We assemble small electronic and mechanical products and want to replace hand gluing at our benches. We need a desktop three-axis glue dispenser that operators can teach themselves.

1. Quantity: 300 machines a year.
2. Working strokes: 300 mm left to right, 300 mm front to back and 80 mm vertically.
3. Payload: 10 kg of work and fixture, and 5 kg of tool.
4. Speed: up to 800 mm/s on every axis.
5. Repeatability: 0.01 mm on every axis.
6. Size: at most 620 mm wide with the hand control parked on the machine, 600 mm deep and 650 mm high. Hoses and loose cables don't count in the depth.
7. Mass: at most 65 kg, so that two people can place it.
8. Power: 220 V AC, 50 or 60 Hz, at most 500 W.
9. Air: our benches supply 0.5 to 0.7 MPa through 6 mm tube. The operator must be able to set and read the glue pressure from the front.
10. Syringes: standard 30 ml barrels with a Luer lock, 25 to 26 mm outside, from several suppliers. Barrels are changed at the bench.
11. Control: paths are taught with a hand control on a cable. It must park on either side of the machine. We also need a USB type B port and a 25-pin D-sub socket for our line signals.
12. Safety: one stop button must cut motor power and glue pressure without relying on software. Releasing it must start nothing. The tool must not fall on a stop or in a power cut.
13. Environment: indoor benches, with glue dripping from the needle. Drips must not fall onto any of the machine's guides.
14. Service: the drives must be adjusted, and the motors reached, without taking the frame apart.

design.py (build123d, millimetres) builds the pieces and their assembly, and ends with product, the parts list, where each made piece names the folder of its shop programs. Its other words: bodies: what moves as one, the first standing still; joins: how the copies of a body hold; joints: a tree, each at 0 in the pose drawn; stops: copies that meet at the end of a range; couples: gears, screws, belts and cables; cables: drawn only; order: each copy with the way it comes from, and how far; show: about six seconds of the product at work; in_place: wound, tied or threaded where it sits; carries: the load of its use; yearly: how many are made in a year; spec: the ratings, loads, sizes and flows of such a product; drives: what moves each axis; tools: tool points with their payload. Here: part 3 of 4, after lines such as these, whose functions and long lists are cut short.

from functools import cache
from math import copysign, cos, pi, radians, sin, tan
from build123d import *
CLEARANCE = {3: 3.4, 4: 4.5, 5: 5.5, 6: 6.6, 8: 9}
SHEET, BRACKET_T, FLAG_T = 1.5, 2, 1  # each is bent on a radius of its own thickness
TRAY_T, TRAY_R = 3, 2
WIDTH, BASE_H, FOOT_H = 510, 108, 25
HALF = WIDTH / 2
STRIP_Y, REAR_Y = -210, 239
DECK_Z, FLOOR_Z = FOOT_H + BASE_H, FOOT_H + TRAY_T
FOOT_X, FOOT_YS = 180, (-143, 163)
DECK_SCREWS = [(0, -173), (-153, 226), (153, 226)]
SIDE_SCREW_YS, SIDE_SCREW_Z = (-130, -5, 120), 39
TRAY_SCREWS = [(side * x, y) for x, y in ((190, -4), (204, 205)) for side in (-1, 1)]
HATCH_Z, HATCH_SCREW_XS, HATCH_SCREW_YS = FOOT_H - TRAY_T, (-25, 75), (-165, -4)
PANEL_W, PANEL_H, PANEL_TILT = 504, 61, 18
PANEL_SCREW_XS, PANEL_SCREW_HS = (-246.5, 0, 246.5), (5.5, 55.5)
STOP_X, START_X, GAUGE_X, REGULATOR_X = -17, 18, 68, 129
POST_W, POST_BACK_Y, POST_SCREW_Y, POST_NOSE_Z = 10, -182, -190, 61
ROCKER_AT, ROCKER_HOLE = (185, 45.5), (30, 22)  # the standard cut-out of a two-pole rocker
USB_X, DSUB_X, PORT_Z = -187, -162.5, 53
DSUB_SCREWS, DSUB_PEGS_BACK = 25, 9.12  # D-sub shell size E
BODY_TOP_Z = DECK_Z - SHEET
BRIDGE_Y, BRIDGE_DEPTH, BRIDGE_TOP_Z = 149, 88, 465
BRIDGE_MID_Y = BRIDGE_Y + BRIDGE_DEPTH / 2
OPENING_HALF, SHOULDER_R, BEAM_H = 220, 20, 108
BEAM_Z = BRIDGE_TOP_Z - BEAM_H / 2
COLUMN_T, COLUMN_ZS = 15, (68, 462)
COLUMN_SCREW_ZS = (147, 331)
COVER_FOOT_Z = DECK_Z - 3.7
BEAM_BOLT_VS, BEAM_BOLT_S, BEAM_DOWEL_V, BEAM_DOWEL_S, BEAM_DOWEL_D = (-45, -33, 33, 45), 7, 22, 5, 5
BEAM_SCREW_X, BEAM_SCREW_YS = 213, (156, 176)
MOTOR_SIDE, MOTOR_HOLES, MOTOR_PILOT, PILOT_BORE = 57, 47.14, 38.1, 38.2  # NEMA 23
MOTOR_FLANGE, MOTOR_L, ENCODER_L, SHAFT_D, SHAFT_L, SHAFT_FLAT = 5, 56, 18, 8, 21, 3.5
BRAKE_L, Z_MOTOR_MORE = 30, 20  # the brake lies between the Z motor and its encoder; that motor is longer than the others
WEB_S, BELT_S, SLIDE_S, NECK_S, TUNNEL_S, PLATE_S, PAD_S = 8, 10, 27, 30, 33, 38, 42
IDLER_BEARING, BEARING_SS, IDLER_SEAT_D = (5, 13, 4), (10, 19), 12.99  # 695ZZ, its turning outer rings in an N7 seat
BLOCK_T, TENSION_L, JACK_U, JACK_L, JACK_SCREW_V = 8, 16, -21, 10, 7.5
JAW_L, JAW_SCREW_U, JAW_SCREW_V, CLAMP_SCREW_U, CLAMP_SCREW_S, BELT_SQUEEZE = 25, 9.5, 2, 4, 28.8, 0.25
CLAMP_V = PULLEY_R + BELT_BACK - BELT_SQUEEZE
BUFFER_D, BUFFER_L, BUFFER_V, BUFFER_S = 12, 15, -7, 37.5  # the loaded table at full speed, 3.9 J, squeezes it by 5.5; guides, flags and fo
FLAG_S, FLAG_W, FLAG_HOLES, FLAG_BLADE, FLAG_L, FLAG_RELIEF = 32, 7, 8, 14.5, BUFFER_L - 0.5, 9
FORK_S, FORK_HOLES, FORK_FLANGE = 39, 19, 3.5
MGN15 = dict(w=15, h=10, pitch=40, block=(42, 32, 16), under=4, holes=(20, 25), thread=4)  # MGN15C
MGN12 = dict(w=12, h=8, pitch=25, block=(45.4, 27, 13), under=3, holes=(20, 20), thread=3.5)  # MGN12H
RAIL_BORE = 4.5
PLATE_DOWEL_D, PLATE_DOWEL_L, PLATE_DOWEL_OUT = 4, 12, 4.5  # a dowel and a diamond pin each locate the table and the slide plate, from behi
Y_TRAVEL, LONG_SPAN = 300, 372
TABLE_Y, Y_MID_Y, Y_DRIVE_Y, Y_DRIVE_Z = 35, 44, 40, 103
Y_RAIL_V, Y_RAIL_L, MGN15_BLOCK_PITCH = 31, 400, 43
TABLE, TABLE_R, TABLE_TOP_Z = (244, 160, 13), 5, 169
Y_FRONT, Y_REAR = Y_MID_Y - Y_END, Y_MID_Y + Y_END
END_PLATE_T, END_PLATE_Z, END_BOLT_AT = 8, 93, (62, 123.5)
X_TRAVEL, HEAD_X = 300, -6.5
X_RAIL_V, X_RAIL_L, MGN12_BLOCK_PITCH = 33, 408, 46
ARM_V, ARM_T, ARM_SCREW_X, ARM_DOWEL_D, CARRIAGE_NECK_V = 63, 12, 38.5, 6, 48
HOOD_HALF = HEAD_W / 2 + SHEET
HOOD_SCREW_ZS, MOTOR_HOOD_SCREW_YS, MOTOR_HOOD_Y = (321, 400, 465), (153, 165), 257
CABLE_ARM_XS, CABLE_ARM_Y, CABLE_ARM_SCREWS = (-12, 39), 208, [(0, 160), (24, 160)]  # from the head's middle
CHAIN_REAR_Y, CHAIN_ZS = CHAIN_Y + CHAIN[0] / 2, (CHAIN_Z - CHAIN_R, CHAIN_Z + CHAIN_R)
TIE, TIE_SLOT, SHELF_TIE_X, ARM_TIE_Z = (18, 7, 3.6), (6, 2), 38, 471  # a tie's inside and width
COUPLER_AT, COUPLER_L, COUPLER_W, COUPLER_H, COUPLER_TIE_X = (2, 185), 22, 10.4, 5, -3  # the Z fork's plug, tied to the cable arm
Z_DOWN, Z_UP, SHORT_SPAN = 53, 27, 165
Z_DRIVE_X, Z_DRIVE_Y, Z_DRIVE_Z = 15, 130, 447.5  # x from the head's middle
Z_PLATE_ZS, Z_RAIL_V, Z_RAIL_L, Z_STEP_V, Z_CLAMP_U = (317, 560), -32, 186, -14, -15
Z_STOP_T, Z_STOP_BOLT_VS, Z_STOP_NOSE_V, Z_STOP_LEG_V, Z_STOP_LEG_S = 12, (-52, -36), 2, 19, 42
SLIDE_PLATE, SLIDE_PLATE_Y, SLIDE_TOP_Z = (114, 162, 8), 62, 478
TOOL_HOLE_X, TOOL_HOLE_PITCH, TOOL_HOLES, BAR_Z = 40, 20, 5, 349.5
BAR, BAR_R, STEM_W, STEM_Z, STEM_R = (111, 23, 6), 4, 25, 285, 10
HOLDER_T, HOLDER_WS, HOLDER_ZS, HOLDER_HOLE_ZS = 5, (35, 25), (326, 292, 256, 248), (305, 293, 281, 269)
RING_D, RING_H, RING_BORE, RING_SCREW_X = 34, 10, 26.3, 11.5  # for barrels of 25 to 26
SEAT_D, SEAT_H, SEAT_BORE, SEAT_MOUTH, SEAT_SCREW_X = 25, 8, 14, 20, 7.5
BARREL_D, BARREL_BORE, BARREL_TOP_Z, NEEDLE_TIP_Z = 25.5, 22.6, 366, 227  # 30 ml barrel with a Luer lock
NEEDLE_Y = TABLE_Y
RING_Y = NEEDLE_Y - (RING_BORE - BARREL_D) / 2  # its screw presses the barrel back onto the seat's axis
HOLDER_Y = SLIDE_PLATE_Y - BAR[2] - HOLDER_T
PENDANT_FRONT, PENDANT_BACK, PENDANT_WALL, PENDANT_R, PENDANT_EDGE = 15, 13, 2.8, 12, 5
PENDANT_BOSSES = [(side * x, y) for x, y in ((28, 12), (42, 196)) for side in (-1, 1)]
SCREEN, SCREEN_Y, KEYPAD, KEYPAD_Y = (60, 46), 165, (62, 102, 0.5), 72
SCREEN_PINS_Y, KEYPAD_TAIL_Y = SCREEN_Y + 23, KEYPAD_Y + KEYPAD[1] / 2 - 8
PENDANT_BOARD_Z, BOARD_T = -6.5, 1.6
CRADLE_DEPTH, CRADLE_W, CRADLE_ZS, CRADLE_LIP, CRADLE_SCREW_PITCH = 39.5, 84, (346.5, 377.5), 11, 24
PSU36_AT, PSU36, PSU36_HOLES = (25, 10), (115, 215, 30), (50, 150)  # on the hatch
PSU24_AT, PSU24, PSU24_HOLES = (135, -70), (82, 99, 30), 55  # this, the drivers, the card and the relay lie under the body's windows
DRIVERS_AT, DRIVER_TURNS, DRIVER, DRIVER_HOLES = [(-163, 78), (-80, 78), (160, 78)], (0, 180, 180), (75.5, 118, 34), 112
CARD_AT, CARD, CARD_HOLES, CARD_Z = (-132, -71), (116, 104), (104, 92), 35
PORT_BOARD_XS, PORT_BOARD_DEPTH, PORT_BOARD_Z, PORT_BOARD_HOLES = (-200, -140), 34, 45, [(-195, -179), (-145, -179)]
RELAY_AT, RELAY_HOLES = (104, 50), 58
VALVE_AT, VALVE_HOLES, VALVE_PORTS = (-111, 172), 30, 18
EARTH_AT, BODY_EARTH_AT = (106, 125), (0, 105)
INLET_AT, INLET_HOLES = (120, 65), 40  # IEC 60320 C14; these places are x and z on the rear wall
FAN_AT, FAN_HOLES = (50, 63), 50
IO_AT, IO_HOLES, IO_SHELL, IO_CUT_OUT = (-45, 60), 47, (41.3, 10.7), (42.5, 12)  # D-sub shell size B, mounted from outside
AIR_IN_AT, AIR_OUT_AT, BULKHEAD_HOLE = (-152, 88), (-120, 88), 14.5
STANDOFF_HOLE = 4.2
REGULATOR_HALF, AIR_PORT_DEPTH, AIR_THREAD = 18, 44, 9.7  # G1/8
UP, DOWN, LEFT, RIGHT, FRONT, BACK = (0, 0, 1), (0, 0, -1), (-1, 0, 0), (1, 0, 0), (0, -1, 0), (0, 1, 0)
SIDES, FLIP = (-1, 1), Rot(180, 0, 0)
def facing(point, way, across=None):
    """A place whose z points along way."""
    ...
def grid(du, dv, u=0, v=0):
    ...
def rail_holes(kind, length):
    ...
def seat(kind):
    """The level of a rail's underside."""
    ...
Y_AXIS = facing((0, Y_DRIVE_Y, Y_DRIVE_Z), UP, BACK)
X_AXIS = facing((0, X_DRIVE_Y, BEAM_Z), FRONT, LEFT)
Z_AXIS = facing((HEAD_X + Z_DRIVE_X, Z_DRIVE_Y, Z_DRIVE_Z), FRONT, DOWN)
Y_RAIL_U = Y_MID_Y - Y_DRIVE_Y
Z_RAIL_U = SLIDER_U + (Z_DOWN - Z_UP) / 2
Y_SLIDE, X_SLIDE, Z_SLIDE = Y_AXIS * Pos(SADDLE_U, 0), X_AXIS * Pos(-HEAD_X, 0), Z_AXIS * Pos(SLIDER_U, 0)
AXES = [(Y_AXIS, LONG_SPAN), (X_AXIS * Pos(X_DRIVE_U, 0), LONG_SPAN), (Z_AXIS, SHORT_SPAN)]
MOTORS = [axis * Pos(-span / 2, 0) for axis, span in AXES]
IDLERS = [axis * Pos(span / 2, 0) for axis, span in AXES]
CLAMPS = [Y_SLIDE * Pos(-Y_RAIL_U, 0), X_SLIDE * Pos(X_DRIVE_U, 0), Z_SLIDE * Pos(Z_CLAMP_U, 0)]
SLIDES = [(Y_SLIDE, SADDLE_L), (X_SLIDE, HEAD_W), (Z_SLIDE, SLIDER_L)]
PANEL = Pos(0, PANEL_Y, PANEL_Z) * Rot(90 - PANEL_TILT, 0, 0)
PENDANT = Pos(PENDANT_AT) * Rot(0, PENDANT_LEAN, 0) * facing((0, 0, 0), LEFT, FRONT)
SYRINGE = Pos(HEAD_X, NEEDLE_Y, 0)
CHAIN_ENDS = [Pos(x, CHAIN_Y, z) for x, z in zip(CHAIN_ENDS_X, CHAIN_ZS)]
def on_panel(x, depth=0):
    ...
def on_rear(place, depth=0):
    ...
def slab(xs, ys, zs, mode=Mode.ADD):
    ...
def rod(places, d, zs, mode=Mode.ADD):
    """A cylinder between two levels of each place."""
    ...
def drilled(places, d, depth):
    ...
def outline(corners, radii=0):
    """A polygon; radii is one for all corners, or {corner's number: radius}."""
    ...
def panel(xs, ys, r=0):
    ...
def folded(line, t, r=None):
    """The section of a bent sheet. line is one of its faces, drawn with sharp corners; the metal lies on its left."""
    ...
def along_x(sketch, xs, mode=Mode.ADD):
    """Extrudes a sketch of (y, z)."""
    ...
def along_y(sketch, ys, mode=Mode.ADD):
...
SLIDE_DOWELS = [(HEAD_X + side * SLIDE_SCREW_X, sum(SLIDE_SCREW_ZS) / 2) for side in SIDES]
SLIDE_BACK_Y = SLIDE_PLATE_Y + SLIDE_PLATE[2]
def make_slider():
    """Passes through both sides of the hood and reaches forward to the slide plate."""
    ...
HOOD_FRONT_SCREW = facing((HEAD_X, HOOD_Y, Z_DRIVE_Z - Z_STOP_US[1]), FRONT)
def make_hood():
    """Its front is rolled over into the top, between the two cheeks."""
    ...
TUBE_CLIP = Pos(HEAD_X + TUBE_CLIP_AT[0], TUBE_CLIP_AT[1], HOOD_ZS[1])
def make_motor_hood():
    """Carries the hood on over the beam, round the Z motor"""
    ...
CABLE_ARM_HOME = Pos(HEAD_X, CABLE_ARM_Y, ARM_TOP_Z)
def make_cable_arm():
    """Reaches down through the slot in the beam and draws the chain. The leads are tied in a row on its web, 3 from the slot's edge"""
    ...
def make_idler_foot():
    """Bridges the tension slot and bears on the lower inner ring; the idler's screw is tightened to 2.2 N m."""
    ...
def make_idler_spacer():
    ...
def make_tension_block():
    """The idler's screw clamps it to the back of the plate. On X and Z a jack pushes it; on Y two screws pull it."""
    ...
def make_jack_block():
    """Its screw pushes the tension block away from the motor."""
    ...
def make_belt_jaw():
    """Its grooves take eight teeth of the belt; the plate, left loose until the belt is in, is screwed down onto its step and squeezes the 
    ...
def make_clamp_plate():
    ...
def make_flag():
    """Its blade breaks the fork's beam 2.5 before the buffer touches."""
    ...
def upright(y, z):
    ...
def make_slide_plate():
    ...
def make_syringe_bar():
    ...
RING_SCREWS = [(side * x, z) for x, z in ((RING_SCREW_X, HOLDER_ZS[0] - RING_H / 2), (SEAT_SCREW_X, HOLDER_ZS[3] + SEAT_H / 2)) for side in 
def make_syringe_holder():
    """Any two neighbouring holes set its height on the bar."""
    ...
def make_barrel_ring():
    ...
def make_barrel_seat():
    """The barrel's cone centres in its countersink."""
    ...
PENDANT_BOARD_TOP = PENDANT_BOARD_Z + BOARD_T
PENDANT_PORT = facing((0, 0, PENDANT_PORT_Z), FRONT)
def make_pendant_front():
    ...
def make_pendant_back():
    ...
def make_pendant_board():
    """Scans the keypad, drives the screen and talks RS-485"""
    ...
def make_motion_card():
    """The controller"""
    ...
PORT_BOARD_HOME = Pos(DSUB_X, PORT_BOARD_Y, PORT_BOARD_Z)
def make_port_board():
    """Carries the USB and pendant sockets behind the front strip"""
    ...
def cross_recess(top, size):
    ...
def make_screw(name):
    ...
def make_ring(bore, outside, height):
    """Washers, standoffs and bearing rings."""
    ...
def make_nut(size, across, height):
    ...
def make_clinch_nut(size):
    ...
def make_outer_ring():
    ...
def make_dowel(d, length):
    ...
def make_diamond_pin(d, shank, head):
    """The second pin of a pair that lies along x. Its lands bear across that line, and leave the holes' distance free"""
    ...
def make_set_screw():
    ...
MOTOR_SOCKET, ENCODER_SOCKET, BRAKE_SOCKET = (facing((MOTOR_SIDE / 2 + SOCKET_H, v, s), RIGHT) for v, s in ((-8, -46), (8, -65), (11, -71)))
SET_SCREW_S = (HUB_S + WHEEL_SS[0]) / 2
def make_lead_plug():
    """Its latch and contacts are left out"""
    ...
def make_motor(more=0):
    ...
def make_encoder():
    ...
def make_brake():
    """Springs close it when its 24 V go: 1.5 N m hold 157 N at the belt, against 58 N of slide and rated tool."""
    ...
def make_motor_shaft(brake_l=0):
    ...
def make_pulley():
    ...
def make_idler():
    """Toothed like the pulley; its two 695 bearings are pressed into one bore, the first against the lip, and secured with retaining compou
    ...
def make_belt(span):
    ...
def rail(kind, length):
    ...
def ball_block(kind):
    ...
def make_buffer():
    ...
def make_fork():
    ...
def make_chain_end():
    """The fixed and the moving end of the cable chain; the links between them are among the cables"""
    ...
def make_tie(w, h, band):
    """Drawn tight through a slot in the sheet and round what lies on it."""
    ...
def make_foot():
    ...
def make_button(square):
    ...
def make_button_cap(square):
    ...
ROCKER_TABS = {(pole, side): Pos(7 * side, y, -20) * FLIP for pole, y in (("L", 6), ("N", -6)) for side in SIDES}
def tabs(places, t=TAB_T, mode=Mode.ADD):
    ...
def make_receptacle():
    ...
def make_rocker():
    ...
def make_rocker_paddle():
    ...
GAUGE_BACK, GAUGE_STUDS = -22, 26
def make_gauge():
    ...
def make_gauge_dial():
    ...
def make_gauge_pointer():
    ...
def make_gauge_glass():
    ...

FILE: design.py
@cache
def make_gauge_clamp():
    with BuildPart() as clamp:
        along_y(folded([(-24, -SHEET), (-24, GAUGE_BACK - 2), (24, GAUGE_BACK - 2), (24, -SHEET)], 1.2), (-8, 8))
        for d, places in ((11, [(0, 0)]), (CLEARANCE[4], [(side * GAUGE_STUDS / 2, 0) for side in SIDES])):
            rod(places, d, (GAUGE_BACK - 2, GAUGE_BACK), Mode.SUBTRACT)
    return clamp.part


@cache
def make_regulator():
    a = REGULATOR_HALF
    with BuildPart() as regulator:
        turned([(0, -30), (a, -30), (a, -SHEET), (15, -SHEET), (15, 9), (10, 9), (10, 24), (0, 24)])
        along_z(panel((-a, a), (-a, a), 4), (-56, -30))
        drilled([facing((side * a, 0, -AIR_PORT_DEPTH), (side, 0, 0)) for side in SIDES], AIR_THREAD, 8)
        drilled([facing((a, 0, -AIR_PORT_DEPTH), RIGHT)], 4, 2 * a)  # its seat and diaphragm are left out
    return regulator.part


@cache
def make_regulator_knob():
    with BuildPart() as knob:
        turned([(0, 24), (9.96, 24), (9.96, 9), (14.5, 9), (13.8, 30), (11.5, 30), (11.5, 29), (0, 29)], {4: 1.2})
        with PolarLocations(14.9, 16), Locations((0, 0, 22)):
            Cylinder(1.5, 18, mode=Mode.SUBTRACT)
    return knob.part


@cache
def make_regulator_nut():
    with BuildPart() as nut:
        turned([(15, 0), (20, 0), (20, 6), (19, 7), (15, 7)])
        with PolarLocations(21.3, 12), Locations((0, 0, 5)):
            Cylinder(2, 7, mode=Mode.SUBTRACT)
    return nut.part


@cache
def make_usb_socket():
    with BuildPart() as socket:  # USB type B
        slab((-6, 6), (-5.9, 5.1), (-16, 0))
        along_z(outline([(-4.2, -4), (4.2, -4), (4.2, 2), (2.6, 3.7), (-2.6, 3.7), (-4.2, 2)]), (-9, 0), Mode.SUBTRACT)
    return socket.part


@cache
def make_usb_tongue():
    with BuildPart() as tongue:
        slab((-2.6, 2.6), (-1.7, 1.4), (-9, -1))
    return tongue.part


def d_shape(w, grow=0):
    return outline([(1.2 - w / 2 - grow, -4 - grow), (w / 2 - 1.2 + grow, -4 - grow), (w / 2 + grow, 4 + grow), (-w / 2 - grow, 4 + grow)], 2 + grow)


@cache
def make_dsub_socket():
    with BuildPart() as socket:
        slab((-15.5, 15.5), (-6.4, 6.1), (-13, 0))
        along_z(d_shape(16.4), (0, 5.5))
        for side in SIDES:
            along_z(Pos(side * DSUB_SCREWS / 2, 0) * hexagon(4.7), (0, 5.5))
        drilled([(side * DSUB_SCREWS / 2, 0, 5.5) for side in SIDES], 3, 6)
    return socket.part


PLUG_L = 40


@cache
def make_plug():
    with BuildPart() as plug:
        along_z(d_shape(16.4, 0.6) - d_shape(16.4, 0.05), (0.5, 5.5))
        along_z(panel((-17.5, 17.5), (-8, 8), 4), (5.5, 14))
        with BuildSketch(Plane.XY.offset(14)):
            RectangleRounded(17, 16, 3)
        extrude(amount=12, taper=4)
        turned([(0, 26), (6, 26), (4.8, PLUG_L), (0, PLUG_L)])
        rod([(side * DSUB_SCREWS / 2, 0) for side in SIDES], 3.2, (5.5, 14), Mode.SUBTRACT)
    return plug.part


@cache
def make_thumb_screw():
    with BuildPart() as screw:
        turned([(0, -13), (1.5, -13), (1.5, 0), (3, 0), (3.7, 6), (3.7, 18), (0, 18)], {5: 0.8})
        cross_recess(18, 4.6)
    return screw.part


# ---------------------------------------------------------------- electrics and air

TERMINAL_PITCH, TERMINAL_Z, SUPPLY_THREAD = 9.5, 18, 6.5


def supply(size, holes, thread):
    w, length, h = size
    with BuildPart() as case:
        along_x(outline([(-length / 2, 0), (length / 2, 0), (length / 2, h), (16 - length / 2, h), (16 - length / 2, 6), (-length / 2, 6)]), (-w / 2, w / 2))
        along_z(slots([(side * w / 4.5, 28 - length / 2 + 10 * k) for side in SIDES for k in range(int(length / 10) - 3)], w / 3, 4), (h - 1, h), Mode.SUBTRACT)
        drilled([facing((x, y, 0), DOWN) for x, y in holes], thread, SUPPLY_THREAD)
    return case.part


@cache
def make_terminal_strip():
    """L, N, earth, two minus and two plus."""
    with BuildPart() as strip:
        slab((-3.5 * TERMINAL_PITCH - 1, 3.5 * TERMINAL_PITCH + 1), (1, 15), (6, TERMINAL_Z + 4))
        with Locations((0, 6, TERMINAL_Z + 2)), GridLocations(TERMINAL_PITCH, 0, 7, 1):
            Box(8, 14, 4, mode=Mode.SUBTRACT)
    return strip.part


DRIVER_PLUG_X, DRIVER_PLUG_YS, DRIVER_PLUG_Z = 28, dict(signal=-36, encoder=-12, motor=12, power=36), DRIVER[2] + 8


@cache
def make_driver():
    w, length, h = DRIVER
    with BuildPart() as driver:
        slab((-w / 2, w / 2), (-length / 2, length / 2), (0, 3))
        along_z(panel((-w / 2, w / 2), (8 - length / 2, length / 2 - 8), 2), (3, h))
        along_z(slots([(-10, 8 * k) for k in range(-5, 6)], 40, 3), (h - 1, h), Mode.SUBTRACT)
        drilled([(0, side * DRIVER_HOLES / 2, 3) for side in SIDES], CLEARANCE[3], 3)
    return driver.part


@cache
def make_driver_plugs():
    with BuildPart() as plugs:
        slab((DRIVER_PLUG_X - 6, DRIVER_PLUG_X + 6), (-47, 47), (DRIVER[2], DRIVER[2] + 2))
        for y in DRIVER_PLUG_YS.values():
            slab((DRIVER_PLUG_X - 5, DRIVER_PLUG_X + 5), (y - 10, y + 10), (DRIVER[2] + 2, DRIVER_PLUG_Z))
    return plugs.part


RELAY_H = 28
RELAY_TABS = {(pair, side): Pos(x, 8 * side, RELAY_H) for pair, x in (("contact", -14), ("coil", 14)) for side in SIDES}


@cache
def make_relay():
    with BuildPart() as relay:
        along_z(panel((-34, 34), (-6, 6), 3), (0, 3))
        along_z(panel((-23, 23), (-16, 16), 2), (0, RELAY_H))
        tabs(RELAY_TABS.values())
        drilled([(side * RELAY_HOLES / 2, 0, 3) for side in SIDES], CLEARANCE[3], 3)
    return relay.part


INLET_DEPTH = 38
INLET_TABS = {name: Pos(x, 0, -INLET_DEPTH) * FLIP for name, x in (("L", -8), ("PE", 0), ("N", 8))}


@cache
def make_inlet():
    with BuildPart() as inlet:
        along_z(panel((-24.5, 24.5), (-18, 18), 5), (0, 3))
        slab((-14.2, 14.2), (-16.2, 16.2), (-INLET_DEPTH, 0))
        tabs(INLET_TABS.values())
        along_z(outline([(-12, -3), (12, -3), (12, 8), (7, 13), (-7, 13), (-12, 8)], 1), (-13, 3), Mode.SUBTRACT)
        for x, y in ((-7, 3), (0, 7), (7, 3)):
            slab((x - 1, x + 1), (y - 2, y + 2), (-13, 0))
        slab((-12, 12), (-14, -6), (2.4, 3), Mode.SUBTRACT)  # fuse drawer
        drilled([(side * INLET_HOLES / 2, 0, 3) for side in SIDES], CLEARANCE[3], 3)
    return inlet.part


TOOTHED_T, NUT_T, LUG_T, LUG_L, LUG_D = 0.5, 3.2, 0.8, 16, 4.5


@cache
def make_earth_lug():
    with BuildPart() as lug:
        rod([(0, 0)], 8, (0, LUG_T))
        slab((-1.8, 1.8), (0, LUG_L / 2), (0, LUG_T))
        rod([facing((0, 0, LUG_D / 2 - 0.3), BACK)], LUG_D, (LUG_L / 2 - 1, LUG_L))
        drilled([(0, 0, LUG_T)], 4.3, LUG_T)
    return lug.part


FAN_T = 15


@cache
def make_fan():
    with BuildPart() as fan:
        along_z(panel((-30, 30), (-30, 30), 4), (-FAN_T, 0))
        drilled([(0, 0, 0)], 57, FAN_T)
        rod([(0, 0)], 26, (-FAN_T, -1))
        for xs, ys in (((-29, 29), (-1.5, 1.5)), ((-1.5, 1.5), (-29, 29))):
            slab(xs, ys, (-FAN_T, 2 - FAN_T))
        with Locations((0, 0, -6.5)), PolarLocations(19.5, 7):
            Box(15, 14, 1, rotation=(35, 0, 0))
        drilled([(x, y, 0) for x, y in grid(FAN_HOLES, FAN_HOLES)], 4.4, FAN_T)
    return fan.part


@cache
def make_io_socket():
    with BuildPart() as socket:
        along_z(panel((-26.5, 26.5), (-6.2, 6.2), 1), (0, 1))
        along_z(d_shape(38.4), (1, 7))
        along_z(d_shape(IO_SHELL[0] - IO_SHELL[1] + 8, IO_SHELL[1] / 2 - 4), (-12, 0))
        drilled([(side * IO_HOLES / 2, 0, 1) for side in SIDES], 3.1, 1)
    return socket.part


@cache
def make_jack_post():
    with BuildPart() as post:
        along_z(hexagon(4.7), (0, 5.5))
        rod([(0, 0)], 3, (-8, 0))
        drilled([(0, 0, 5.5)], 2.8, 4)
    return post.part


VALVE_H, FITTING_L = 24, 15


@cache
def make_valve():
    with BuildPart() as valve:
        along_z(panel((-6, 6), (-19, 19), 3), (0, 3))
        slab((-19, 19), (-10, 10), (0, VALVE_H))
        drilled([(side * VALVE_PORTS / 2, 0, VALVE_H) for side in SIDES] + [facing((-19, 0, 8), LEFT)], AIR_THREAD, 7)
        drilled([(side * VALVE_PORTS / 2, 0, VALVE_H) for side in SIDES], 4, 11)
        rod([facing((0, 0, VALVE_H - 9.5), RIGHT)], 4, (-VALVE_PORTS / 2, VALVE_PORTS / 2), Mode.SUBTRACT)  # the way of the air while it dispenses; the spool is left out
        drilled([(0, side * VALVE_HOLES / 2, 3) for side in SIDES], CLEARANCE[3], 3)
    return valve.part


@cache
def make_valve_coil():
    with BuildPart() as coil:
        along_x(panel((-11, 11), (1, 27), 3), (19, 48))
        slab((26, 42), (-8, 8), (27, 36))
    return coil.part


@cache
def make_silencer():
    with BuildPart() as silencer:
        turned([(0, -6), (AIR_THREAD / 2, -6), (AIR_THREAD / 2, 0), (5, 0), (5, 4), (3.5, 17), (0, 17)])
        along_z(hexagon(12), (0, 4))
    return silencer.part


@cache
def make_fitting():
    with BuildPart() as fitting:
        rod([(0, 0)], AIR_THREAD, (-6, 0))
        along_z(hexagon(12), (0, 8))
        rod([(0, 0)], 11.5, (8, FITTING_L))
        rod([(0, 0)], 4, (-6, FITTING_L), Mode.SUBTRACT)
    return fitting.part


ELBOW_Z, ELBOW_L = 11, 17


def elbow(thread, length, across):
    with BuildPart() as fitting:
        rod([(0, 0)], thread, (-length, 0))
        along_z(hexagon(across), (0, 4))
        rod([(0, 0)], 11, (4, ELBOW_Z))
        rod([facing((0, 0, ELBOW_Z), BACK)], 12, (-6, ELBOW_L))
        rod([(0, 0)], 4, (-length, ELBOW_Z), Mode.SUBTRACT)
        rod([facing((0, 0, ELBOW_Z), BACK)], 4.5, (-3, ELBOW_L), Mode.SUBTRACT)
    return fitting.part


@cache
def make_gauge_tee():
    """The air comes in at the end of its run, and goes on to the valve from its branch."""
    cross = AIR_PORT_DEPTH + GAUGE_BACK
    with BuildPart() as tee:
        along_z(hexagon(13), (4, cross - 6))
        for d, root, mode in ((12, 6, Mode.ADD), (4.5, 8, Mode.SUBTRACT)):
            rod([(0, 0)], d, (cross - root, cross + ELBOW_L), mode)
            rod([facing((0, 0, cross), LEFT)], d - 0.5, (0, ELBOW_L), mode)
        rod([(0, 0)], AIR_THREAD, (4, 14), Mode.SUBTRACT)
    return tee.part

@cache
def make_coupler():
    """Plug and socket, mated."""
    with BuildPart() as coupler:
        slab((-COUPLER_L / 2, 2), (-COUPLER_W / 2, COUPLER_W / 2), (-COUPLER_H / 2, COUPLER_H / 2))
        slab((2, COUPLER_L / 2), (-4.2, 4.2), (0.6 - COUPLER_H / 2, COUPLER_H / 2 - 0.6))
    return coupler.part


TUBE_D, CLIP_REACH = 6, 8


@cache
def make_p_clip(d, reach, screw):
    with BuildPart() as clip:
        slab((-4, reach), (-4, 4), (0, 1))
        rod([facing((reach, 0, d / 2 + 1.1), BACK)], d + 2, (-4, 4))
        rod([facing((reach, 0, d / 2 + 1.1), BACK)], d, (-4, 4), Mode.SUBTRACT)
        drilled([(0, 0, 1)], CLEARANCE[screw], 1)
    return clip.part


# ---------------------------------------------------------------- syringe and pendant fittings

SEAT_TOP_Z = HOLDER_ZS[3] + SEAT_H
LUER_Z, FLANGE_T, STEM_TOP_Z, BARB_Z, BARB_D, COLLAR_L, COLLAR_GRIP = HOLDER_ZS[3] - 0.5, 2.5, 15.5, 28, 4.4, 8, 0.08


@cache
def make_barrel():
    """z = 0 is its top."""
    cone, luer = SEAT_TOP_Z + (BARREL_D - SEAT_MOUTH) / 2 - BARREL_TOP_Z, LUER_Z - BARREL_TOP_Z
    r, bore = BARREL_D / 2, BARREL_BORE / 2
    with BuildPart() as barrel:
        along_z(slots([(0, 0)], 44, 29), (-FLANGE_T, 0))
        turned([(0, 0), (r, 0), (r, cone), (5.5, cone - r + 5.5), (5.5, luer), (2, luer), (2, luer - 4), (0, luer - 4)])
        rod([(0, 0)], 2, (luer - 4, 0), Mode.SUBTRACT)
        revolve(Plane.XZ * outline([(0, 0), (bore, 0), (bore, cone + 0.6), (1, cone + 1.6 - bore), (0, cone + 1.6 - bore)]), Axis.Z, mode=Mode.SUBTRACT)
    return barrel.part


@cache
def make_piston():
    with BuildPart() as piston:
        turned([(0, -8), (BARREL_BORE / 2, 2), (BARREL_BORE / 2, 14), (BARREL_BORE / 2 - 1, 14), (BARREL_BORE / 2 - 1, 2.5), (0, -6.5)])
    return piston.part


@cache
def make_needle():
    """z = 0 is its top."""
    tip = NEEDLE_TIP_Z - LUER_Z
    with BuildPart() as needle:
        turned([(2, 0), (6.8, 0), (6.8, -1), (0.6, tip + 9.5), (0.6, tip), (0.35, tip), (0.35, -6), (2, -4.5)])
    return needle.part


@cache
def make_adapter():
    """A quarter turn hooks it under the barrel's flange."""
    half = [(0, 10), (6, 10), (26.5, 6.5), (26.5, -FLANGE_T - 3.5), (18, -FLANGE_T - 3.5), (18, -FLANGE_T), (22.5, -FLANGE_T), (22.5, 0), (0, 0)]
    with BuildPart() as adapter:
        along_y(outline(half[1:-1] + [(-x, z) for x, z in reversed(half[1:-1])], {1: 3, 2: 2, 11: 2, 12: 3}), (-16, 16))
        with BuildSketch(Plane.XY.offset(-10)):
            Ellipse(30, 15)
        extrude(amount=25, mode=Mode.INTERSECT)
        turned([(0, -9), (BARREL_BORE / 2 - 1.3, -9), (BARREL_BORE / 2 - 0.1, -8), (BARREL_BORE / 2 - 0.1, -6), (9.8, -6), (9.8, -3.6), (BARREL_BORE / 2 - 0.1, -3.6), (BARREL_BORE / 2 - 0.1, 0), (5, 0), (5, STEM_TOP_Z),
                (BARB_D / 2, STEM_TOP_Z), (BARB_D / 2, BARB_Z), (2.6, BARB_Z), (1.9, BARB_Z + 2), (0, BARB_Z + 2)])
        rod([(0, 0)], 3, (-9, BARB_Z + 2), Mode.SUBTRACT)
    return adapter.part


@cache
def make_adapter_seal():
    with BuildPart() as seal:
        Torus(10.55, 0.9)
    return seal.part


@cache
def make_screen():
    face = PENDANT_FRONT - PENDANT_WALL
    with BuildPart() as screen:
        slab((-36, 36), (-26, 26), (face - 5, face))
        along_z(panel((0.3 - SCREEN[0] / 2, SCREEN[0] / 2 - 0.3), (0.3 - SCREEN[1] / 2, SCREEN[1] / 2 - 0.3), 2), (face, PENDANT_FRONT - 0.8))
        slab((-12, 12), [SCREEN_PINS_Y - SCREEN_Y + side * 1.3 for side in SIDES], (PENDANT_BOARD_TOP, face - 5))  # pin header
    return screen.part


@cache
def make_keypad():
    with BuildPart() as keypad:
        along_z(panel((-KEYPAD[0] / 2, KEYPAD[0] / 2), (-KEYPAD[1] / 2, KEYPAD[1] / 2), 4), (-KEYPAD[2], 0))
        with BuildSketch():
            with GridLocations(14.5, 14, 4, 7):
                RectangleRounded(12, 10.5, 2)
        extrude(amount=0.8)
    return keypad.part


# ---------------------------------------------------------------- where the fasteners sit


def below(places, z):
    return [facing((x, y, z), DOWN) for x, y in places]


def above(places, z):
    return [Pos(x, y, z) for x, y in places]


def outward(x, places):
    """The same places of (y, z) on the left and on the right, heads outward."""
    return [facing((side * x, y, z), (side, 0, 0)) for side in SIDES for y, z in places]


FEET = [(side * FOOT_X, y) for side in SIDES for y in FOOT_YS]
RAILS = {
    "Y": (MGN15, Y_RAIL_L, [Y_AXIS * Pos(Y_RAIL_U, side * Y_RAIL_V, seat(MGN15)) for side in SIDES]),
    "X": (MGN12, X_RAIL_L, [X_AXIS * Pos(0, side * X_RAIL_V, seat(MGN12)) for side in SIDES]),
    "Z": (MGN15, Z_RAIL_L, [Z_AXIS * Pos(Z_RAIL_U, Z_RAIL_V, seat(MGN15))]),
}


def rail_screws(axis):
    kind, length, places = RAILS[axis]
    return [place * Pos(u, 0, kind["h"] - RAIL_BORE) for place in places for u in rail_holes(kind, length)]


def blocks(slide, kind, pitch, rails):
    return [slide * Pos(side * pitch / 2, v, seat(kind)) for v in rails for side in SIDES]


COLUMN_COVERS = [Pos(-HALF, BRIDGE_MID_Y, COVER_FOOT_Z) * Rot(0, 0, 180), Pos(HALF, BRIDGE_MID_Y, COVER_FOOT_Z)]
PLUGS = [facing((DSUB_X, STRIP_Y, PORT_Z), FRONT), PENDANT * PENDANT_PORT]
USB = facing((USB_X, STRIP_Y, PORT_Z - 0.5), FRONT)
ROCKER = facing((ROCKER_AT[0], STRIP_Y, ROCKER_AT[1]), FRONT)
VALVE = Pos(*VALVE_AT, FLOOR_Z)
EARTH_SEATS = [Pos(*EARTH_AT, FLOOR_Z), facing((*BODY_EARTH_AT, Y_DRIVE_Z), DOWN)]
EARTH_NUTS = [EARTH_SEATS[0] * Pos(0, 0, z) for z in (TOOTHED_T + LUG_T, 2 * TOOTHED_T + 4 * LUG_T + NUT_T)]
# The incoming earth lies under a nut of its own; the leads to the body and both supplies lie under a second.
EARTH_LUGS = [EARTH_SEATS[0] * Pos(0, 0, TOOTHED_T), *[EARTH_NUTS[0] * Pos(0, 0, NUT_T + k * LUG_T) * Rot(0, 0, 80 + 55 * k) for k in range(3)], EARTH_SEATS[1] * Pos(0, 0, TOOTHED_T) * Rot(0, 0, -90)]
RELAY, INLET = Pos(*RELAY_AT, FLOOR_Z) * Rot(0, 0, 90), on_rear(INLET_AT)
RECEPTACLES = [unit * tab for unit, places in ((ROCKER, ROCKER_TABS), (INLET, INLET_TABS), (RELAY, RELAY_TABS)) for tab in places.values()]
DRIVERS = [Pos(x, y, FLOOR_Z) * Rot(0, 0, turn) for (x, y), turn in zip(DRIVERS_AT, DRIVER_TURNS)]
Z_BRAKE = MOTORS[2] * Pos(0, 0, -Z_MOTOR_MORE)
ENCODERS = MOTORS[:2] + [Z_BRAKE * Pos(0, 0, -BRAKE_L)]
LEAD_PLUGS = [place for motor, encoder in zip(MOTORS, ENCODERS) for place in (motor * MOTOR_SOCKET, encoder * ENCODER_SOCKET)] + [Z_BRAKE * BRAKE_SOCKET]
COUPLER = Pos(HEAD_X + COUPLER_AT[0], COUPLER_AT[1], ARM_TOP_Z + BRACKET_T + COUPLER_H / 2)
TIES = [facing((SHELF_TIE_X, CHAIN_REAR_Y, SHELF_HOME.position.Z - BRACKET_T), RIGHT, BACK), Pos(HEAD_X + CABLE_ARM_XS[1], CABLE_ARM_Y - BRACKET_T, ARM_TIE_Z)]
COUPLER_TIE = facing((HEAD_X + COUPLER_TIE_X, COUPLER_AT[1] + COUPLER_W / 2, ARM_TOP_Z), RIGHT, BACK)
REGULATOR_IN = on_panel(REGULATOR_X) * facing((-REGULATOR_HALF, 0, -AIR_PORT_DEPTH), LEFT, BACK) * Rot(0, 0, -2 * PANEL_TILT)
REGULATOR_OUT = on_panel(REGULATOR_X) * facing((REGULATOR_HALF, 0, -AIR_PORT_DEPTH), RIGHT, FRONT)
GAUGE_TEE = on_panel(GAUGE_X, -GAUGE_BACK) * FLIP
BULKHEADS = [on_rear(AIR_IN_AT) * Rot(0, 0, -90), on_rear(AIR_OUT_AT) * Rot(0, 0, 180)]
STRIPS = [Pos(x, y - size[1] / 2, z) for (x, y), size, z in ((PSU36_AT, PSU36, FOOT_H), (PSU24_AT, PSU24, FLOOR_Z))]
BARREL = SYRINGE * Pos(0, 0, BARREL_TOP_Z)

# Toothed washers lock these screws and bite through the powder coat, which earths deck, panel and hatch to the tray.
TRAY_SEATS = below(TRAY_SCREWS + [(x, POST_SCREW_Y) for x in PANEL_SCREW_XS], FOOT_H)
PANEL_SEATS = [PANEL * Pos(x, h) for x in PANEL_SCREW_XS for h in PANEL_SCREW_HS]
SIDE_SEATS = outward(HALF, [(y, SIDE_SCREW_Z) for y in SIDE_SCREW_YS])
HATCH_SEATS = below(HATCH_SCREWS, HATCH_Z)


def on_washers(seats):
    return [place * Pos(0, 0, TOOTHED_T) for place in seats]


def behind(places, depth):
    return [place * Pos(0, 0, -depth) * FLIP for place in places]


# Screws without a toothed washer go in with medium threadlocker, except in plastic and in the syringe holder.
SCREWS = {  # name: size, places
    "Foot screw": ("ISO4762 M6x25", below(FEET, FOOT_H - 8 - 1.6)),
    "Tray screw": ("ISO7380 M5x12", on_washers(TRAY_SEATS)),
    "Panel screw": ("ISO7045 M4x8", on_washers(PANEL_SEATS)),
    "Deck screw": ("ISO7380 M4x10", above(DECK_SCREWS, DECK_Z)),
    "Side screw": ("ISO7380 M4x8", on_washers(SIDE_SEATS)),
    "Hatch screw": ("ISO7380 M4x8", on_washers(HATCH_SEATS)),
    "Bracket screw": ("ISO10642 M4x12", above(Y_BRACKET_SCREWS, BODY_TOP_Z)),
    "End plate bolt": ("ISO4762 M5x20", end_bolts(Y_REAR + END_PLATE_T)),
    "Pull screw": ("ISO4762 M4x35", pull_screws(Y_REAR + END_PLATE_T)),
    "Y cover screw": ("ISO7045 M4x8", y_cover_screws(Y_COVER_YS[0], FRONT) + y_cover_screws(Y_COVER_YS[1], BACK)),
    "Column bolt": ("ISO4762 M8x30", [p for side in SIDES for p in column_bolts(side * (OPENING_HALF + COLUMN_T), (side, 0, 0))]),
    "Beam bolt": ("ISO4762 M6x30", outward(OPENING_HALF + COLUMN_T, BEAM_BOLTS)),
    "Stop bolt": ("ISO4762 M5x25", outward(OPENING_HALF + COLUMN_T, STOP_BOLTS)),
    "Column screw": ("ISO7045 M4x8", [facing((side * COLUMN_SCREW_X, BRIDGE_MID_Y + way * BRIDGE_DEPTH / 2, z), (0, way, 0)) for way in SIDES for side in SIDES for z in COLUMN_SCREW_ZS]),
    "Beam cover screw": ("ISO7380 M4x8", [facing((side * BEAM_SCREW_X, y, BEAM_Z + way * BEAM_H / 2), (0, 0, way)) for y in BEAM_SCREW_YS for way in SIDES for side in SIDES]),
    "Back cover screw": ("ISO7380 M4x8", [p * Pos(0, 0, SHEET) for p in BACK_SCREWS]),
    "Shelf screw": ("ISO7380 M3x8", [p * Pos(0, 0, BRACKET_T) for p in SHELF_SCREWS]),
    "Chain screw": ("ISO10642 M3x5", chain_screws(0) + chain_screws(1)),
    "Cap screw": ("ISO7045 M3x5", [facing((x, BRIDGE_Y + BRIDGE_DEPTH + SHEET, z), BACK) for x, z in CAP_SCREWS]),
    "Cradle screw": ("ISO7380 M3x6", [facing((-HALF - BRACKET_T, BRIDGE_MID_Y + side * CRADLE_SCREW_PITCH / 2, CRADLE_Z), LEFT) for side in SIDES]),
    "Motor screw": ("ISO4762 M4x12", [motor * facing((u, v, -MOTOR_FLANGE), DOWN) for motor in MOTORS for u, v in grid(MOTOR_HOLES, MOTOR_HOLES)]),
    "Idler screw": ("ISO4762 M5x30", [idler * Pos(0, 0, BEARING_SS[1] + IDLER_BEARING[2]) for idler in IDLERS]),
    "Jack block screw": ("ISO4762 M3x12", [idler * facing((JACK_U, side * JACK_SCREW_V, 3 - BLOCK_T), DOWN) for idler in IDLERS[1:] for side in SIDES]),
    "Jack screw": ("ISO4762 M4x25", [idler * facing((-TENSION_L / 2 - 25, 0, -BLOCK_T / 2), LEFT) for idler in IDLERS[1:]]),
    "Clamp screw": ("ISO7380 M3x10", [clamp * facing((side * CLAMP_SCREW_U, CLAMP_V + BRACKET_T, CLAMP_SCREW_S), BACK) for clamp in CLAMPS for side in SIDES]),
    "Jaw screw": ("ISO7380 M3x16", [clamp * Pos(side * JAW_SCREW_U, JAW_SCREW_V, PAD_S) for clamp in CLAMPS for side in SIDES]),
    "Flag screw": ("ISO7045 M3x6", [flag_place(k) * Pos(side * FLAG_HOLES / 2, 0, FLAG_T) for k in range(3) for side in SIDES]),
    "Fork screw": ("ISO7045 M3x8", [p * Pos(0, 0, FORK_FLANGE) for k in range(3) for p in fork_holes(k)]),
    "Y rail screw": ("ISO4762 M3x12", rail_screws("Y")),
    "X rail screw": ("ISO4762 M3x10", rail_screws("X")),
    "Z rail screw": ("ISO4762 M3x12", rail_screws("Z")),
    "Y block screw": ("ISO4762 M3x14", [Y_SLIDE * Pos(u, v, PLATE_S) for u, v in Y_BLOCK_HOLES]),
    "X block screw": ("ISO4762 M3x14", [X_SLIDE * Pos(u, v, PLATE_S) for u, v in X_BLOCK_HOLES]),
    "Z block screw": ("ISO4762 M3x14", [Z_SLIDE * Pos(u, v, PLATE_S) for u, v in Z_BLOCK_HOLES]),
    "Table screw": ("ISO4762 M5x16", above([(x, TABLE_Y + y) for x, y in TABLE_SCREWS], TABLE_TOP_Z - 5.5)),
    "Head screw": ("ISO7380 M5x20", [facing((x, Z_DRIVE_Y - (WEB_S if x > HEAD_X else seat(MGN15)), z), FRONT) for x, z in ARM_SCREWS]),
    "Z stop screw": ("ISO4762 M4x20", [Z_AXIS * facing((u, v, 0), DOWN) for u in Z_STOP_US for v in Z_STOP_BOLT_VS]),
    "Z stop leg screw": ("ISO4762 M4x40", [Z_AXIS * Pos(u, Z_STOP_SCREW_V, Z_STOP_LEG_S) for u in Z_STOP_US]),
    "Cable arm screw": ("ISO7045 M4x8", above([(HEAD_X + x, y) for x, y in CABLE_ARM_SCREWS], ARM_TOP_Z + BRACKET_T)),
    "Hood screw": ("ISO7045 M3x6", [Pos(HEAD_X, 0) * p for p in outward(HOOD_HALF, [(Z_DRIVE_Y - HOOD_SCREW_S, z) for z in HOOD_SCREW_ZS] + [(y, BEAM_Z + ARM_V) for y in MOTOR_HOOD_SCREW_YS])] + [HOOD_FRONT_SCREW]),
    "Clip screw": ("ISO7380 M3x5", [TUBE_CLIP * Pos(0, 0, 1)]),
    "Slide screw": ("ISO7045 M4x16", [facing((x, SLIDE_PLATE_Y, z), FRONT) for x, z in SLIDE_SCREWS]),
    "Bar screw": ("ISO7045 M4x14", [upright(SLIDE_PLATE_Y - BAR[2] - 0.8, BAR_Z) * Pos(side * TOOL_HOLE_X, 0) for side in SIDES]),
    "Holder screw": ("ISO10642 M4x10", [upright(HOLDER_Y, z) for z in HOLDER_HOLE_ZS[:2]]),
    "Ring screw": ("ISO10642 M3x10", [facing((HEAD_X + x, HOLDER_Y + HOLDER_T, z), BACK) for x, z in RING_SCREWS]),
    "Barrel screw": ("ISO7045 M5x6", [upright(NEEDLE_Y - BARREL_D / 2 - 6, HOLDER_ZS[0] - RING_H / 2)]),
    "Pendant screw": ("TAPPING 2.9x13", [PENDANT * facing((x, y, 3.5 - PENDANT_BACK), DOWN) for x, y in PENDANT_BOSSES]),
    "Motor supply screw": ("ISO7380 M4x8", below(PSU36_SCREWS, HATCH_Z)),
    "Control supply screw": ("ISO7380 M3x6", below(PSU24_SCREWS, FOOT_H)),
    "Unit screw": ("ISO4762 M3x6", above(DRIVER_SCREWS + VALVE_SCREWS + RELAY_SCREWS, FLOOR_Z + 3)),
    "Board screw": ("ISO4762 M3x6", above(CARD_SCREWS, CARD_Z + BOARD_T) + above(PORT_BOARD_HOLES, PORT_BOARD_Z + BOARD_T)),
    "Inlet screw": ("ISO7045 M3x10", [on_rear(p, -3) for p in INLET_SCREWS]),
    "Fan screw": ("ISO7045 M4x25", [on_rear(p) for p in FAN_SCREWS]),
    "Earth stud": ("ISO7380 M4x16", below([EARTH_AT], FOOT_H)),
    "Earth screw": ("ISO7380 M4x8", [EARTH_LUGS[-1] * Pos(0, 0, LUG_T)]),
}
CRADLE_NUTS = [cover * facing((-SHEET, side * CRADLE_SCREW_PITCH / 2, CRADLE_Z - COVER_FOOT_Z), LEFT) for cover in COLUMN_COVERS for side in SIDES]


def screws(name):
    size, places = SCREWS[name]
    return [place * make_screw(size) for place in places]


def at(places, piece):
    return [place * piece for place in places]


if __name__ == "__main__":
    assembly = Compound(children=[
        BODY_HOME * make_body(),  # Body-1
        TRAY_HOME * make_tray(),  # Tray-1
        Pos(0, 0, HATCH_Z) * make_hatch(),  # Hatch-1
        TRAY_HOME * make_deck(),  # Deck-1
        PANEL * make_control_panel(),  # Control panel-1
        *at([Pos(x, 0) * POST_HOME for x in PANEL_SCREW_XS], make_panel_post()),  # Panel post
        *at(above(FEET, FOOT_H), make_foot()),  # Foot
        *at(below(FEET, FOOT_H - 8), make_ring(6.4, 12, 1.6)),  # Foot washer
        Y_BRACKET_HOME * make_y_bracket(),  # Y bracket-1
        END_PLATE_HOME * make_end_plate(),  # End plate-1
        Y_COVER_HOME * make_y_cover(),  # Y cover-1
        Y_SLIDE * make_saddle(),  # Saddle-1
        Pos(0, TABLE_Y, TABLE_TOP_Z - TABLE[2]) * make_table(),  # Table-1
        *at([facing((x, TABLE_Y + y, TABLE_TOP_Z - TABLE[2] + PLATE_DOWEL_OUT), DOWN) for x, y in TABLE_DOWELS[:1]] + [facing((x, SLIDE_BACK_Y - PLATE_DOWEL_OUT, z), BACK) for x, z in SLIDE_DOWELS[:1]], make_dowel(PLATE_DOWEL_D, PLATE_DOWEL_L)),  # Plate dowel
        *at([facing((x, TABLE_Y + y, TABLE_TOP_Z - TABLE[2]), UP, (x, y, 0)) for x, y in TABLE_DOWELS[1:]] + [facing((x, SLIDE_BACK_Y, z), FRONT) for x, z in SLIDE_DOWELS[1:]], make_diamond_pin(PLATE_DOWEL_D, PLATE_DOWEL_L - PLATE_DOWEL_OUT, PLATE_DOWEL_OUT)),  # Plate diamond pin
        *at([Pos(side * COLUMN_SCREW_X, 0) * COLUMN_HOME for side in SIDES], make_column()),  # Column
        *at(COLUMN_COVERS, make_column_cover()),  # Column cover
        *at(outward(OPENING_HALF - 12, BEAM_DOWELS[:1]), make_dowel(BEAM_DOWEL_D, 24)),  # Bridge dowel
        *at(outward(OPENING_HALF, BEAM_DOWELS[1:]), make_diamond_pin(BEAM_DOWEL_D, 12, 12)),  # Bridge diamond pin
        X_AXIS * make_beam(),  # Beam-1
        *at([Pos(-OPENING_HALF, 0) * X_STOP_HOME, Pos(OPENING_HALF, 0) * X_STOP_HOME * Rot(0, 180, 0)], make_x_stop()),  # X stop
        BEAM_COVER_HOME * make_beam_front_cover(),  # Beam front cover-1
        BEAM_COVER_HOME * make_beam_top_cover(),  # Beam top cover-1
        BEAM_COVER_HOME * make_beam_back_cover(),  # Beam back cover-1
        CAP_HOME * make_motor_cap(),  # Motor cap-1
        CRADLE_HOME * make_pendant_cradle(),  # Pendant cradle-1
        X_SLIDE * make_carriage(),  # Carriage-1
        *at([facing((x, Z_DRIVE_Y + 9, z), FRONT) for x, z in ARM_DOWELS[:1]], make_dowel(ARM_DOWEL_D, 16)),  # Head dowel
        *at([facing((x, Z_DRIVE_Y, z), FRONT, UP) for x, z in ARM_DOWELS[1:]], make_diamond_pin(ARM_DOWEL_D, 9, 7)),  # Head diamond pin
        Z_AXIS * make_z_plate(),  # Z plate-1
        *at([Z_AXIS * Pos(u, 0) for u in Z_STOP_US], make_z_stop()),  # Z stop
        Z_SLIDE * make_slider(),  # Slider-1
        HEAD_HOME * make_hood(),  # Hood-1
        HEAD_HOME * make_motor_hood(),  # Motor hood-1
        CABLE_ARM_HOME * make_cable_arm(),  # Cable arm-1
        TUBE_CLIP * make_p_clip(TUBE_D, CLIP_REACH, 3),  # Tube clip-1
        SHELF_HOME * make_chain_shelf(),  # Chain shelf-1
        *at(CHAIN_ENDS, make_chain_end()),  # Cable chain
        *at(TIES, make_tie(*TIE)),  # Cable tie
        COUPLER_TIE * make_tie(COUPLER_W, BRACKET_T + COUPLER_H, TIE[2]),  # Coupler tie-1
        COUPLER * make_coupler(),  # Sensor coupler-1
        *at(behind(SIDE_SEATS, SHEET + TRAY_T), make_clinch_nut(4)),  # Tray nut
        *at(y_cover_screws(Y_FRONT, BACK), make_clinch_nut(4)),  # Bracket nut
        *at(behind(SCREWS["Cap screw"][1], 2 * SHEET), make_clinch_nut(3)),  # Cap nut
        *at(CRADLE_NUTS, make_clinch_nut(3)),  # Cradle nut
        *at(behind([TUBE_CLIP], SHEET), make_clinch_nut(3)),  # Clip nut
        *at(TRAY_SEATS, make_ring(5.3, 10, TOOTHED_T)),  # Tray washer
        *at(PANEL_SEATS, make_ring(4.3, 8, TOOTHED_T)),  # Panel washer
        *at(SIDE_SEATS, make_ring(4.3, 8, TOOTHED_T)),  # Side washer
        *at(HATCH_SEATS, make_ring(4.3, 8, TOOTHED_T)),  # Hatch washer
        *at(MOTORS[:2], make_motor()),  # Motor
        *at(ENCODERS[:2], make_encoder()),  # Encoder
        *at(MOTORS[:2], make_motor_shaft()),  # Motor shaft
        MOTORS[2] * make_motor(Z_MOTOR_MORE),  # Z motor-1
        Z_BRAKE * make_brake(),  # Z brake-1
        ENCODERS[2] * make_encoder(),  # Z encoder-1
        MOTORS[2] * make_motor_shaft(Z_MOTOR_MORE + BRAKE_L),  # Z motor shaft-1
        *at(LEAD_PLUGS, make_lead_plug()),  # Lead plug
        *at(MOTORS, make_pulley()),  # Pulley
        *at([motor * p for motor in MOTORS for p in (facing((SHAFT_FLAT + 4, 0, SET_SCREW_S), RIGHT), facing((0, SHAFT_D / 2 + 4, SET_SCREW_S), BACK))], make_set_screw()),  # Pulley set screw

        *at([axis for axis, _ in AXES[:2]], make_belt(LONG_SPAN)),  # Long belt
        Z_AXIS * make_belt(SHORT_SPAN),  # Short belt-1
        *at(IDLERS, make_idler()),  # Idler
        *at(IDLERS, make_idler_foot()),  # Idler foot
        *at(IDLERS, make_idler_spacer()),  # Idler spacer
        *at([idler * Pos(0, 0, s) for idler in IDLERS for s in BEARING_SS], make_ring(IDLER_BEARING[0], 7.6, IDLER_BEARING[2])),  # Bearing inner ring
        *at([idler * Pos(0, 0, s) for idler in IDLERS for s in BEARING_SS], make_outer_ring()),  # Bearing outer ring
        *at(IDLERS, make_tension_block()),  # Tension block
        *at([idler * Pos(JACK_U, 0) for idler in IDLERS[1:]], make_jack_block()),  # Jack block
        *at(CLAMPS, make_belt_jaw()),  # Belt jaw
        *at([clamp * Pos(0, CLAMP_V) for clamp in CLAMPS], make_clamp_plate()),  # Clamp plate
        *at(RAILS["Y"][2], rail(MGN15, Y_RAIL_L)),  # Y rail
        *at(RAILS["X"][2], rail(MGN12, X_RAIL_L)),  # X rail
        *at(RAILS["Z"][2], rail(MGN15, Z_RAIL_L)),  # Z rail
        *at(blocks(Y_SLIDE, MGN15, MGN15_BLOCK_PITCH, (-Y_RAIL_V, Y_RAIL_V)), ball_block(MGN15)),  # Y block
        *at(blocks(X_SLIDE, MGN12, MGN12_BLOCK_PITCH, (-X_RAIL_V, X_RAIL_V)), ball_block(MGN12)),  # X block
        *at(blocks(Z_SLIDE, MGN15, MGN15_BLOCK_PITCH, (Z_RAIL_V,)), ball_block(MGN15)),  # Z block
        *at([slide * facing((side * length / 2, BUFFER_V, BUFFER_S), (side, 0, 0)) for slide, length in SLIDES for side in SIDES], make_buffer()),  # Buffer
        *at([flag_place(k) for k in range(3)], make_flag()),  # Flag
        *at([fork_place(k) for k in range(3)], make_fork()),  # Home sensor
        upright(SLIDE_BACK_Y, SLIDE_TOP_Z) * make_slide_plate(),  # Slide plate-1
        upright(SLIDE_PLATE_Y, BAR_Z) * make_syringe_bar(),  # Syringe bar-1
        *at([upright(SLIDE_PLATE_Y - BAR[2], BAR_Z) * Pos(side * TOOL_HOLE_X, 0) for side in SIDES], make_ring(4.3, 9, 0.8)),  # Bar washer
        upright(HOLDER_Y + HOLDER_T, HOLDER_ZS[0]) * make_syringe_holder(),  # Syringe holder-1
        Pos(HEAD_X, RING_Y, HOLDER_ZS[0] - RING_H) * make_barrel_ring(),  # Barrel ring-1
        SYRINGE * Pos(0, 0, HOLDER_ZS[3]) * make_barrel_seat(),  # Barrel seat-1
        BARREL * make_barrel(),  # Barrel-1
        SYRINGE * Pos(0, 0, SEAT_TOP_Z + 4) * make_piston(),  # Piston-1
        SYRINGE * Pos(0, 0, LUER_Z) * make_needle(),  # Needle-1
        BARREL * make_adapter(),  # Barrel adapter-1
        BARREL * Pos(0, 0, -4.8) * make_adapter_seal(),  # Adapter seal-1
        BARREL * Pos(0, 0, BARB_Z - COLLAR_L) * make_ring(BARB_D - COLLAR_GRIP, 10, COLLAR_L),  # Hose collar-1
        on_panel(STOP_X) * make_button(False),  # Stop button-1
        on_panel(STOP_X) * make_button_cap(False),  # Stop button cap-1
        on_panel(START_X) * make_button(True),  # Start button-1
        on_panel(START_X) * make_button_cap(True),  # Start button cap-1
        *at([on_panel(x, SHEET) * FLIP for x in (STOP_X, START_X)], make_nut(16, 19, 4)),  # Button nut
        on_panel(GAUGE_X) * make_gauge(),  # Gauge-1
        on_panel(GAUGE_X) * make_gauge_dial(),  # Gauge dial-1
        on_panel(GAUGE_X) * make_gauge_pointer(),  # Gauge pointer-1
        on_panel(GAUGE_X) * make_gauge_glass(),  # Gauge glass-1
        on_panel(GAUGE_X) * make_gauge_clamp(),  # Gauge clamp-1
        *at([on_panel(GAUGE_X + side * GAUGE_STUDS / 2, 2 - GAUGE_BACK) * FLIP for side in SIDES], make_nut(4, 7, 3.2)),  # Gauge nut
        GAUGE_TEE * make_gauge_tee(),  # Gauge tee-1
        on_panel(REGULATOR_X) * make_regulator(),  # Regulator-1
        on_panel(REGULATOR_X) * make_regulator_knob(),  # Regulator knob-1
        on_panel(REGULATOR_X) * make_regulator_nut(),  # Regulator nut-1
        *at([REGULATOR_IN, REGULATOR_OUT], elbow(AIR_THREAD, 6, 12)),  # Air elbow
        *at([VALVE * Pos(side * VALVE_PORTS / 2, 0, VALVE_H) for side in SIDES], make_fitting()),  # Air fitting
        VALVE * make_valve(),  # Valve-1
        VALVE * make_valve_coil(),  # Valve coil-1
        VALVE * facing((-19, 0, 8), LEFT) * make_silencer(),  # Silencer-1
        *at(BULKHEADS, elbow(14, 16, 17)),  # Bulkhead elbow
        *at([on_rear(p, TRAY_T) * FLIP for p in (AIR_IN_AT, AIR_OUT_AT)], make_nut(14, 17, 4)),  # Bulkhead nut
        ROCKER * make_rocker(),  # Power switch-1
        ROCKER * make_rocker_paddle(),  # Power switch paddle-1
        INLET * make_inlet(),  # Mains inlet-1
        *at(RECEPTACLES, make_receptacle()),  # Receptacle
        *at([on_rear(p, TRAY_T) * FLIP for p in INLET_SCREWS], make_nut(3, 5.5, 2.4)),  # Inlet nut
        on_rear(FAN_AT, TRAY_T) * make_fan(),  # Fan-1
        *at([on_rear(p, TRAY_T + FAN_T) * FLIP for p in FAN_SCREWS], make_nut(4, 7, 3.2)),  # Fan nut
        on_rear(IO_AT) * make_io_socket(),  # IO socket-1
        *at([on_rear(p, -1) for p in IO_SCREWS], make_jack_post()),  # Jack post
        *at([on_rear(p, TRAY_T) * FLIP * Rot(0, 0, 30) for p in IO_SCREWS], make_nut(3, 5.5, 2.4)),  # Jack nut
        *at(EARTH_SEATS + [EARTH_NUTS[1] * Pos(0, 0, -TOOTHED_T)], make_ring(4.3, 8, TOOTHED_T)),  # Earth washer
        *at(EARTH_LUGS, make_earth_lug()),  # Earth lug
        *at(EARTH_NUTS, make_nut(4, 7, NUT_T)),  # Earth nut
        Pos(*PSU36_AT, FOOT_H) * supply(PSU36, grid(*PSU36_HOLES), 4),  # Motor supply-1
        STRIPS[0] * make_terminal_strip(),  # Motor supply terminals-1
        Pos(*PSU24_AT, FLOOR_Z) * supply(PSU24, [(0, side * PSU24_HOLES / 2) for side in SIDES], 3),  # Control supply-1
        STRIPS[1] * make_terminal_strip(),  # Control supply terminals-1
        *at(DRIVERS, make_driver()),  # Driver
        *at(DRIVERS, make_driver_plugs()),  # Driver plugs
        RELAY * make_relay(),  # Stop relay-1
        *at(above(CARD_SCREWS, FOOT_H), make_ring(3, STANDOFF_HOLE, CARD_Z - FOOT_H)),  # Card standoff
        Pos(*CARD_AT, CARD_Z) * make_motion_card(),  # Motion card-1
        *at(above(PORT_BOARD_HOLES, FOOT_H), make_ring(3, STANDOFF_HOLE, PORT_BOARD_Z - FOOT_H)),  # Port standoff
        PORT_BOARD_HOME * make_port_board(),  # Port board-1
        USB * make_usb_socket(),  # USB socket-1
        USB * make_usb_tongue(),  # USB tongue-1
        *at(PLUGS, make_dsub_socket()),  # Pendant socket
        *at(PLUGS, make_plug()),  # Pendant plug
        *at([plug * Pos(side * DSUB_SCREWS / 2, 0, 14) for plug in PLUGS for side in SIDES], make_thumb_screw()),  # Thumb screw
        PENDANT * make_pendant_front(),  # Pendant front-1
        PENDANT * make_pendant_back(),  # Pendant back-1
        PENDANT * Pos(0, 0, PENDANT_BOARD_Z) * make_pendant_board(),  # Pendant board-1
        PENDANT * Pos(0, SCREEN_Y) * make_screen(),  # Screen-1
        PENDANT * Pos(0, KEYPAD_Y, PENDANT_FRONT) * make_keypad(),  # Keypad-1
        *screws("Foot screw"),  # Foot screw
        *screws("Tray screw"),  # Tray screw
        *screws("Panel screw"),  # Panel screw
        *screws("Deck screw"),  # Deck screw
        *screws("Side screw"),  # Side screw
        *screws("Hatch screw"),  # Hatch screw
        *screws("Bracket screw"),  # Bracket screw
        *screws("End plate bolt"),  # End plate bolt
        *screws("Pull screw"),  # Pull screw
        *screws("Y cover screw"),  # Y cover screw
        *screws("Column bolt"),  # Column bolt
        *screws("Beam bolt"),  # Beam bolt
        *screws("Stop bolt"),  # Stop bolt
        *screws("Column screw"),  # Column screw
        *screws("Beam cover screw"),  # Beam cover screw
        *screws("Back cover screw"),  # Back cover screw
        *screws("Shelf screw"),  # Shelf screw
        *screws("Chain screw"),  # Chain screw
        *screws("Cap screw"),  # Cap screw
        *screws("Cradle screw"),  # Cradle screw
        *screws("Motor screw"),  # Motor screw
        *screws("Idler screw"),  # Idler screw
        *screws("Jack block screw"),  # Jack block screw
        *screws("Jack screw"),  # Jack screw
        *screws("Clamp screw"),  # Clamp screw
        *screws("Jaw screw"),  # Jaw screw
        *screws("Flag screw"),  # Flag screw
        *screws("Fork screw"),  # Fork screw
        *screws("Y rail screw"),  # Y rail screw
        *screws("X rail screw"),  # X rail screw
        *screws("Z rail screw"),  # Z rail screw
        *screws("Y block screw"),  # Y block screw
        *screws("X block screw"),  # X block screw
        *screws("Z block screw"),  # Z block screw
        *screws("Table screw"),  # Table screw
        *screws("Head screw"),  # Head screw
        *screws("Z stop screw"),  # Z stop screw
        *screws("Z stop leg screw"),  # Z stop leg screw
        *screws("Cable arm screw"),  # Cable arm screw
        *screws("Hood screw"),  # Hood screw
        *screws("Clip screw"),  # Clip screw
        *screws("Slide screw"),  # Slide screw
        *screws("Bar screw"),  # Bar screw
        *screws("Holder screw"),  # Holder screw
        *screws("Ring screw"),  # Ring screw
        *screws("Barrel screw"),  # Barrel screw
        *screws("Pendant screw"),  # Pendant screw
        *screws("Motor supply screw"),  # Motor supply screw
        *screws("Control supply screw"),  # Control supply screw
        *screws("Unit screw"),  # Unit screw
        *screws("Board screw"),  # Board screw
        *screws("Inlet screw"),  # Inlet screw
        *screws("Fan screw"),  # Fan screw
        *screws("Earth stud"),  # Earth stud
        *screws("Earth screw"),  # Earth screw
    ])


# ---------------------------------------------------------------- the product

WHITE, ALUMINIUM, STEEL, BLACK, ORANGE, GREEN = "#e9e9f2 paint", "aluminium", "zinc steel", "black plastic", "#d85a1e plastic", "#148a68 plastic"


def made(material, finish, *names):
    return {name: {"folder": name.lower().replace(" ", "_"), "material": material, "finish": finish} for name in names}


def bought(name, finish, grams, *threads, material=None):
    return {"bought": name, "finish": finish, "grams": grams, **({"material": material} if material else {}), **({"threads": list(threads)} if threads else {})}
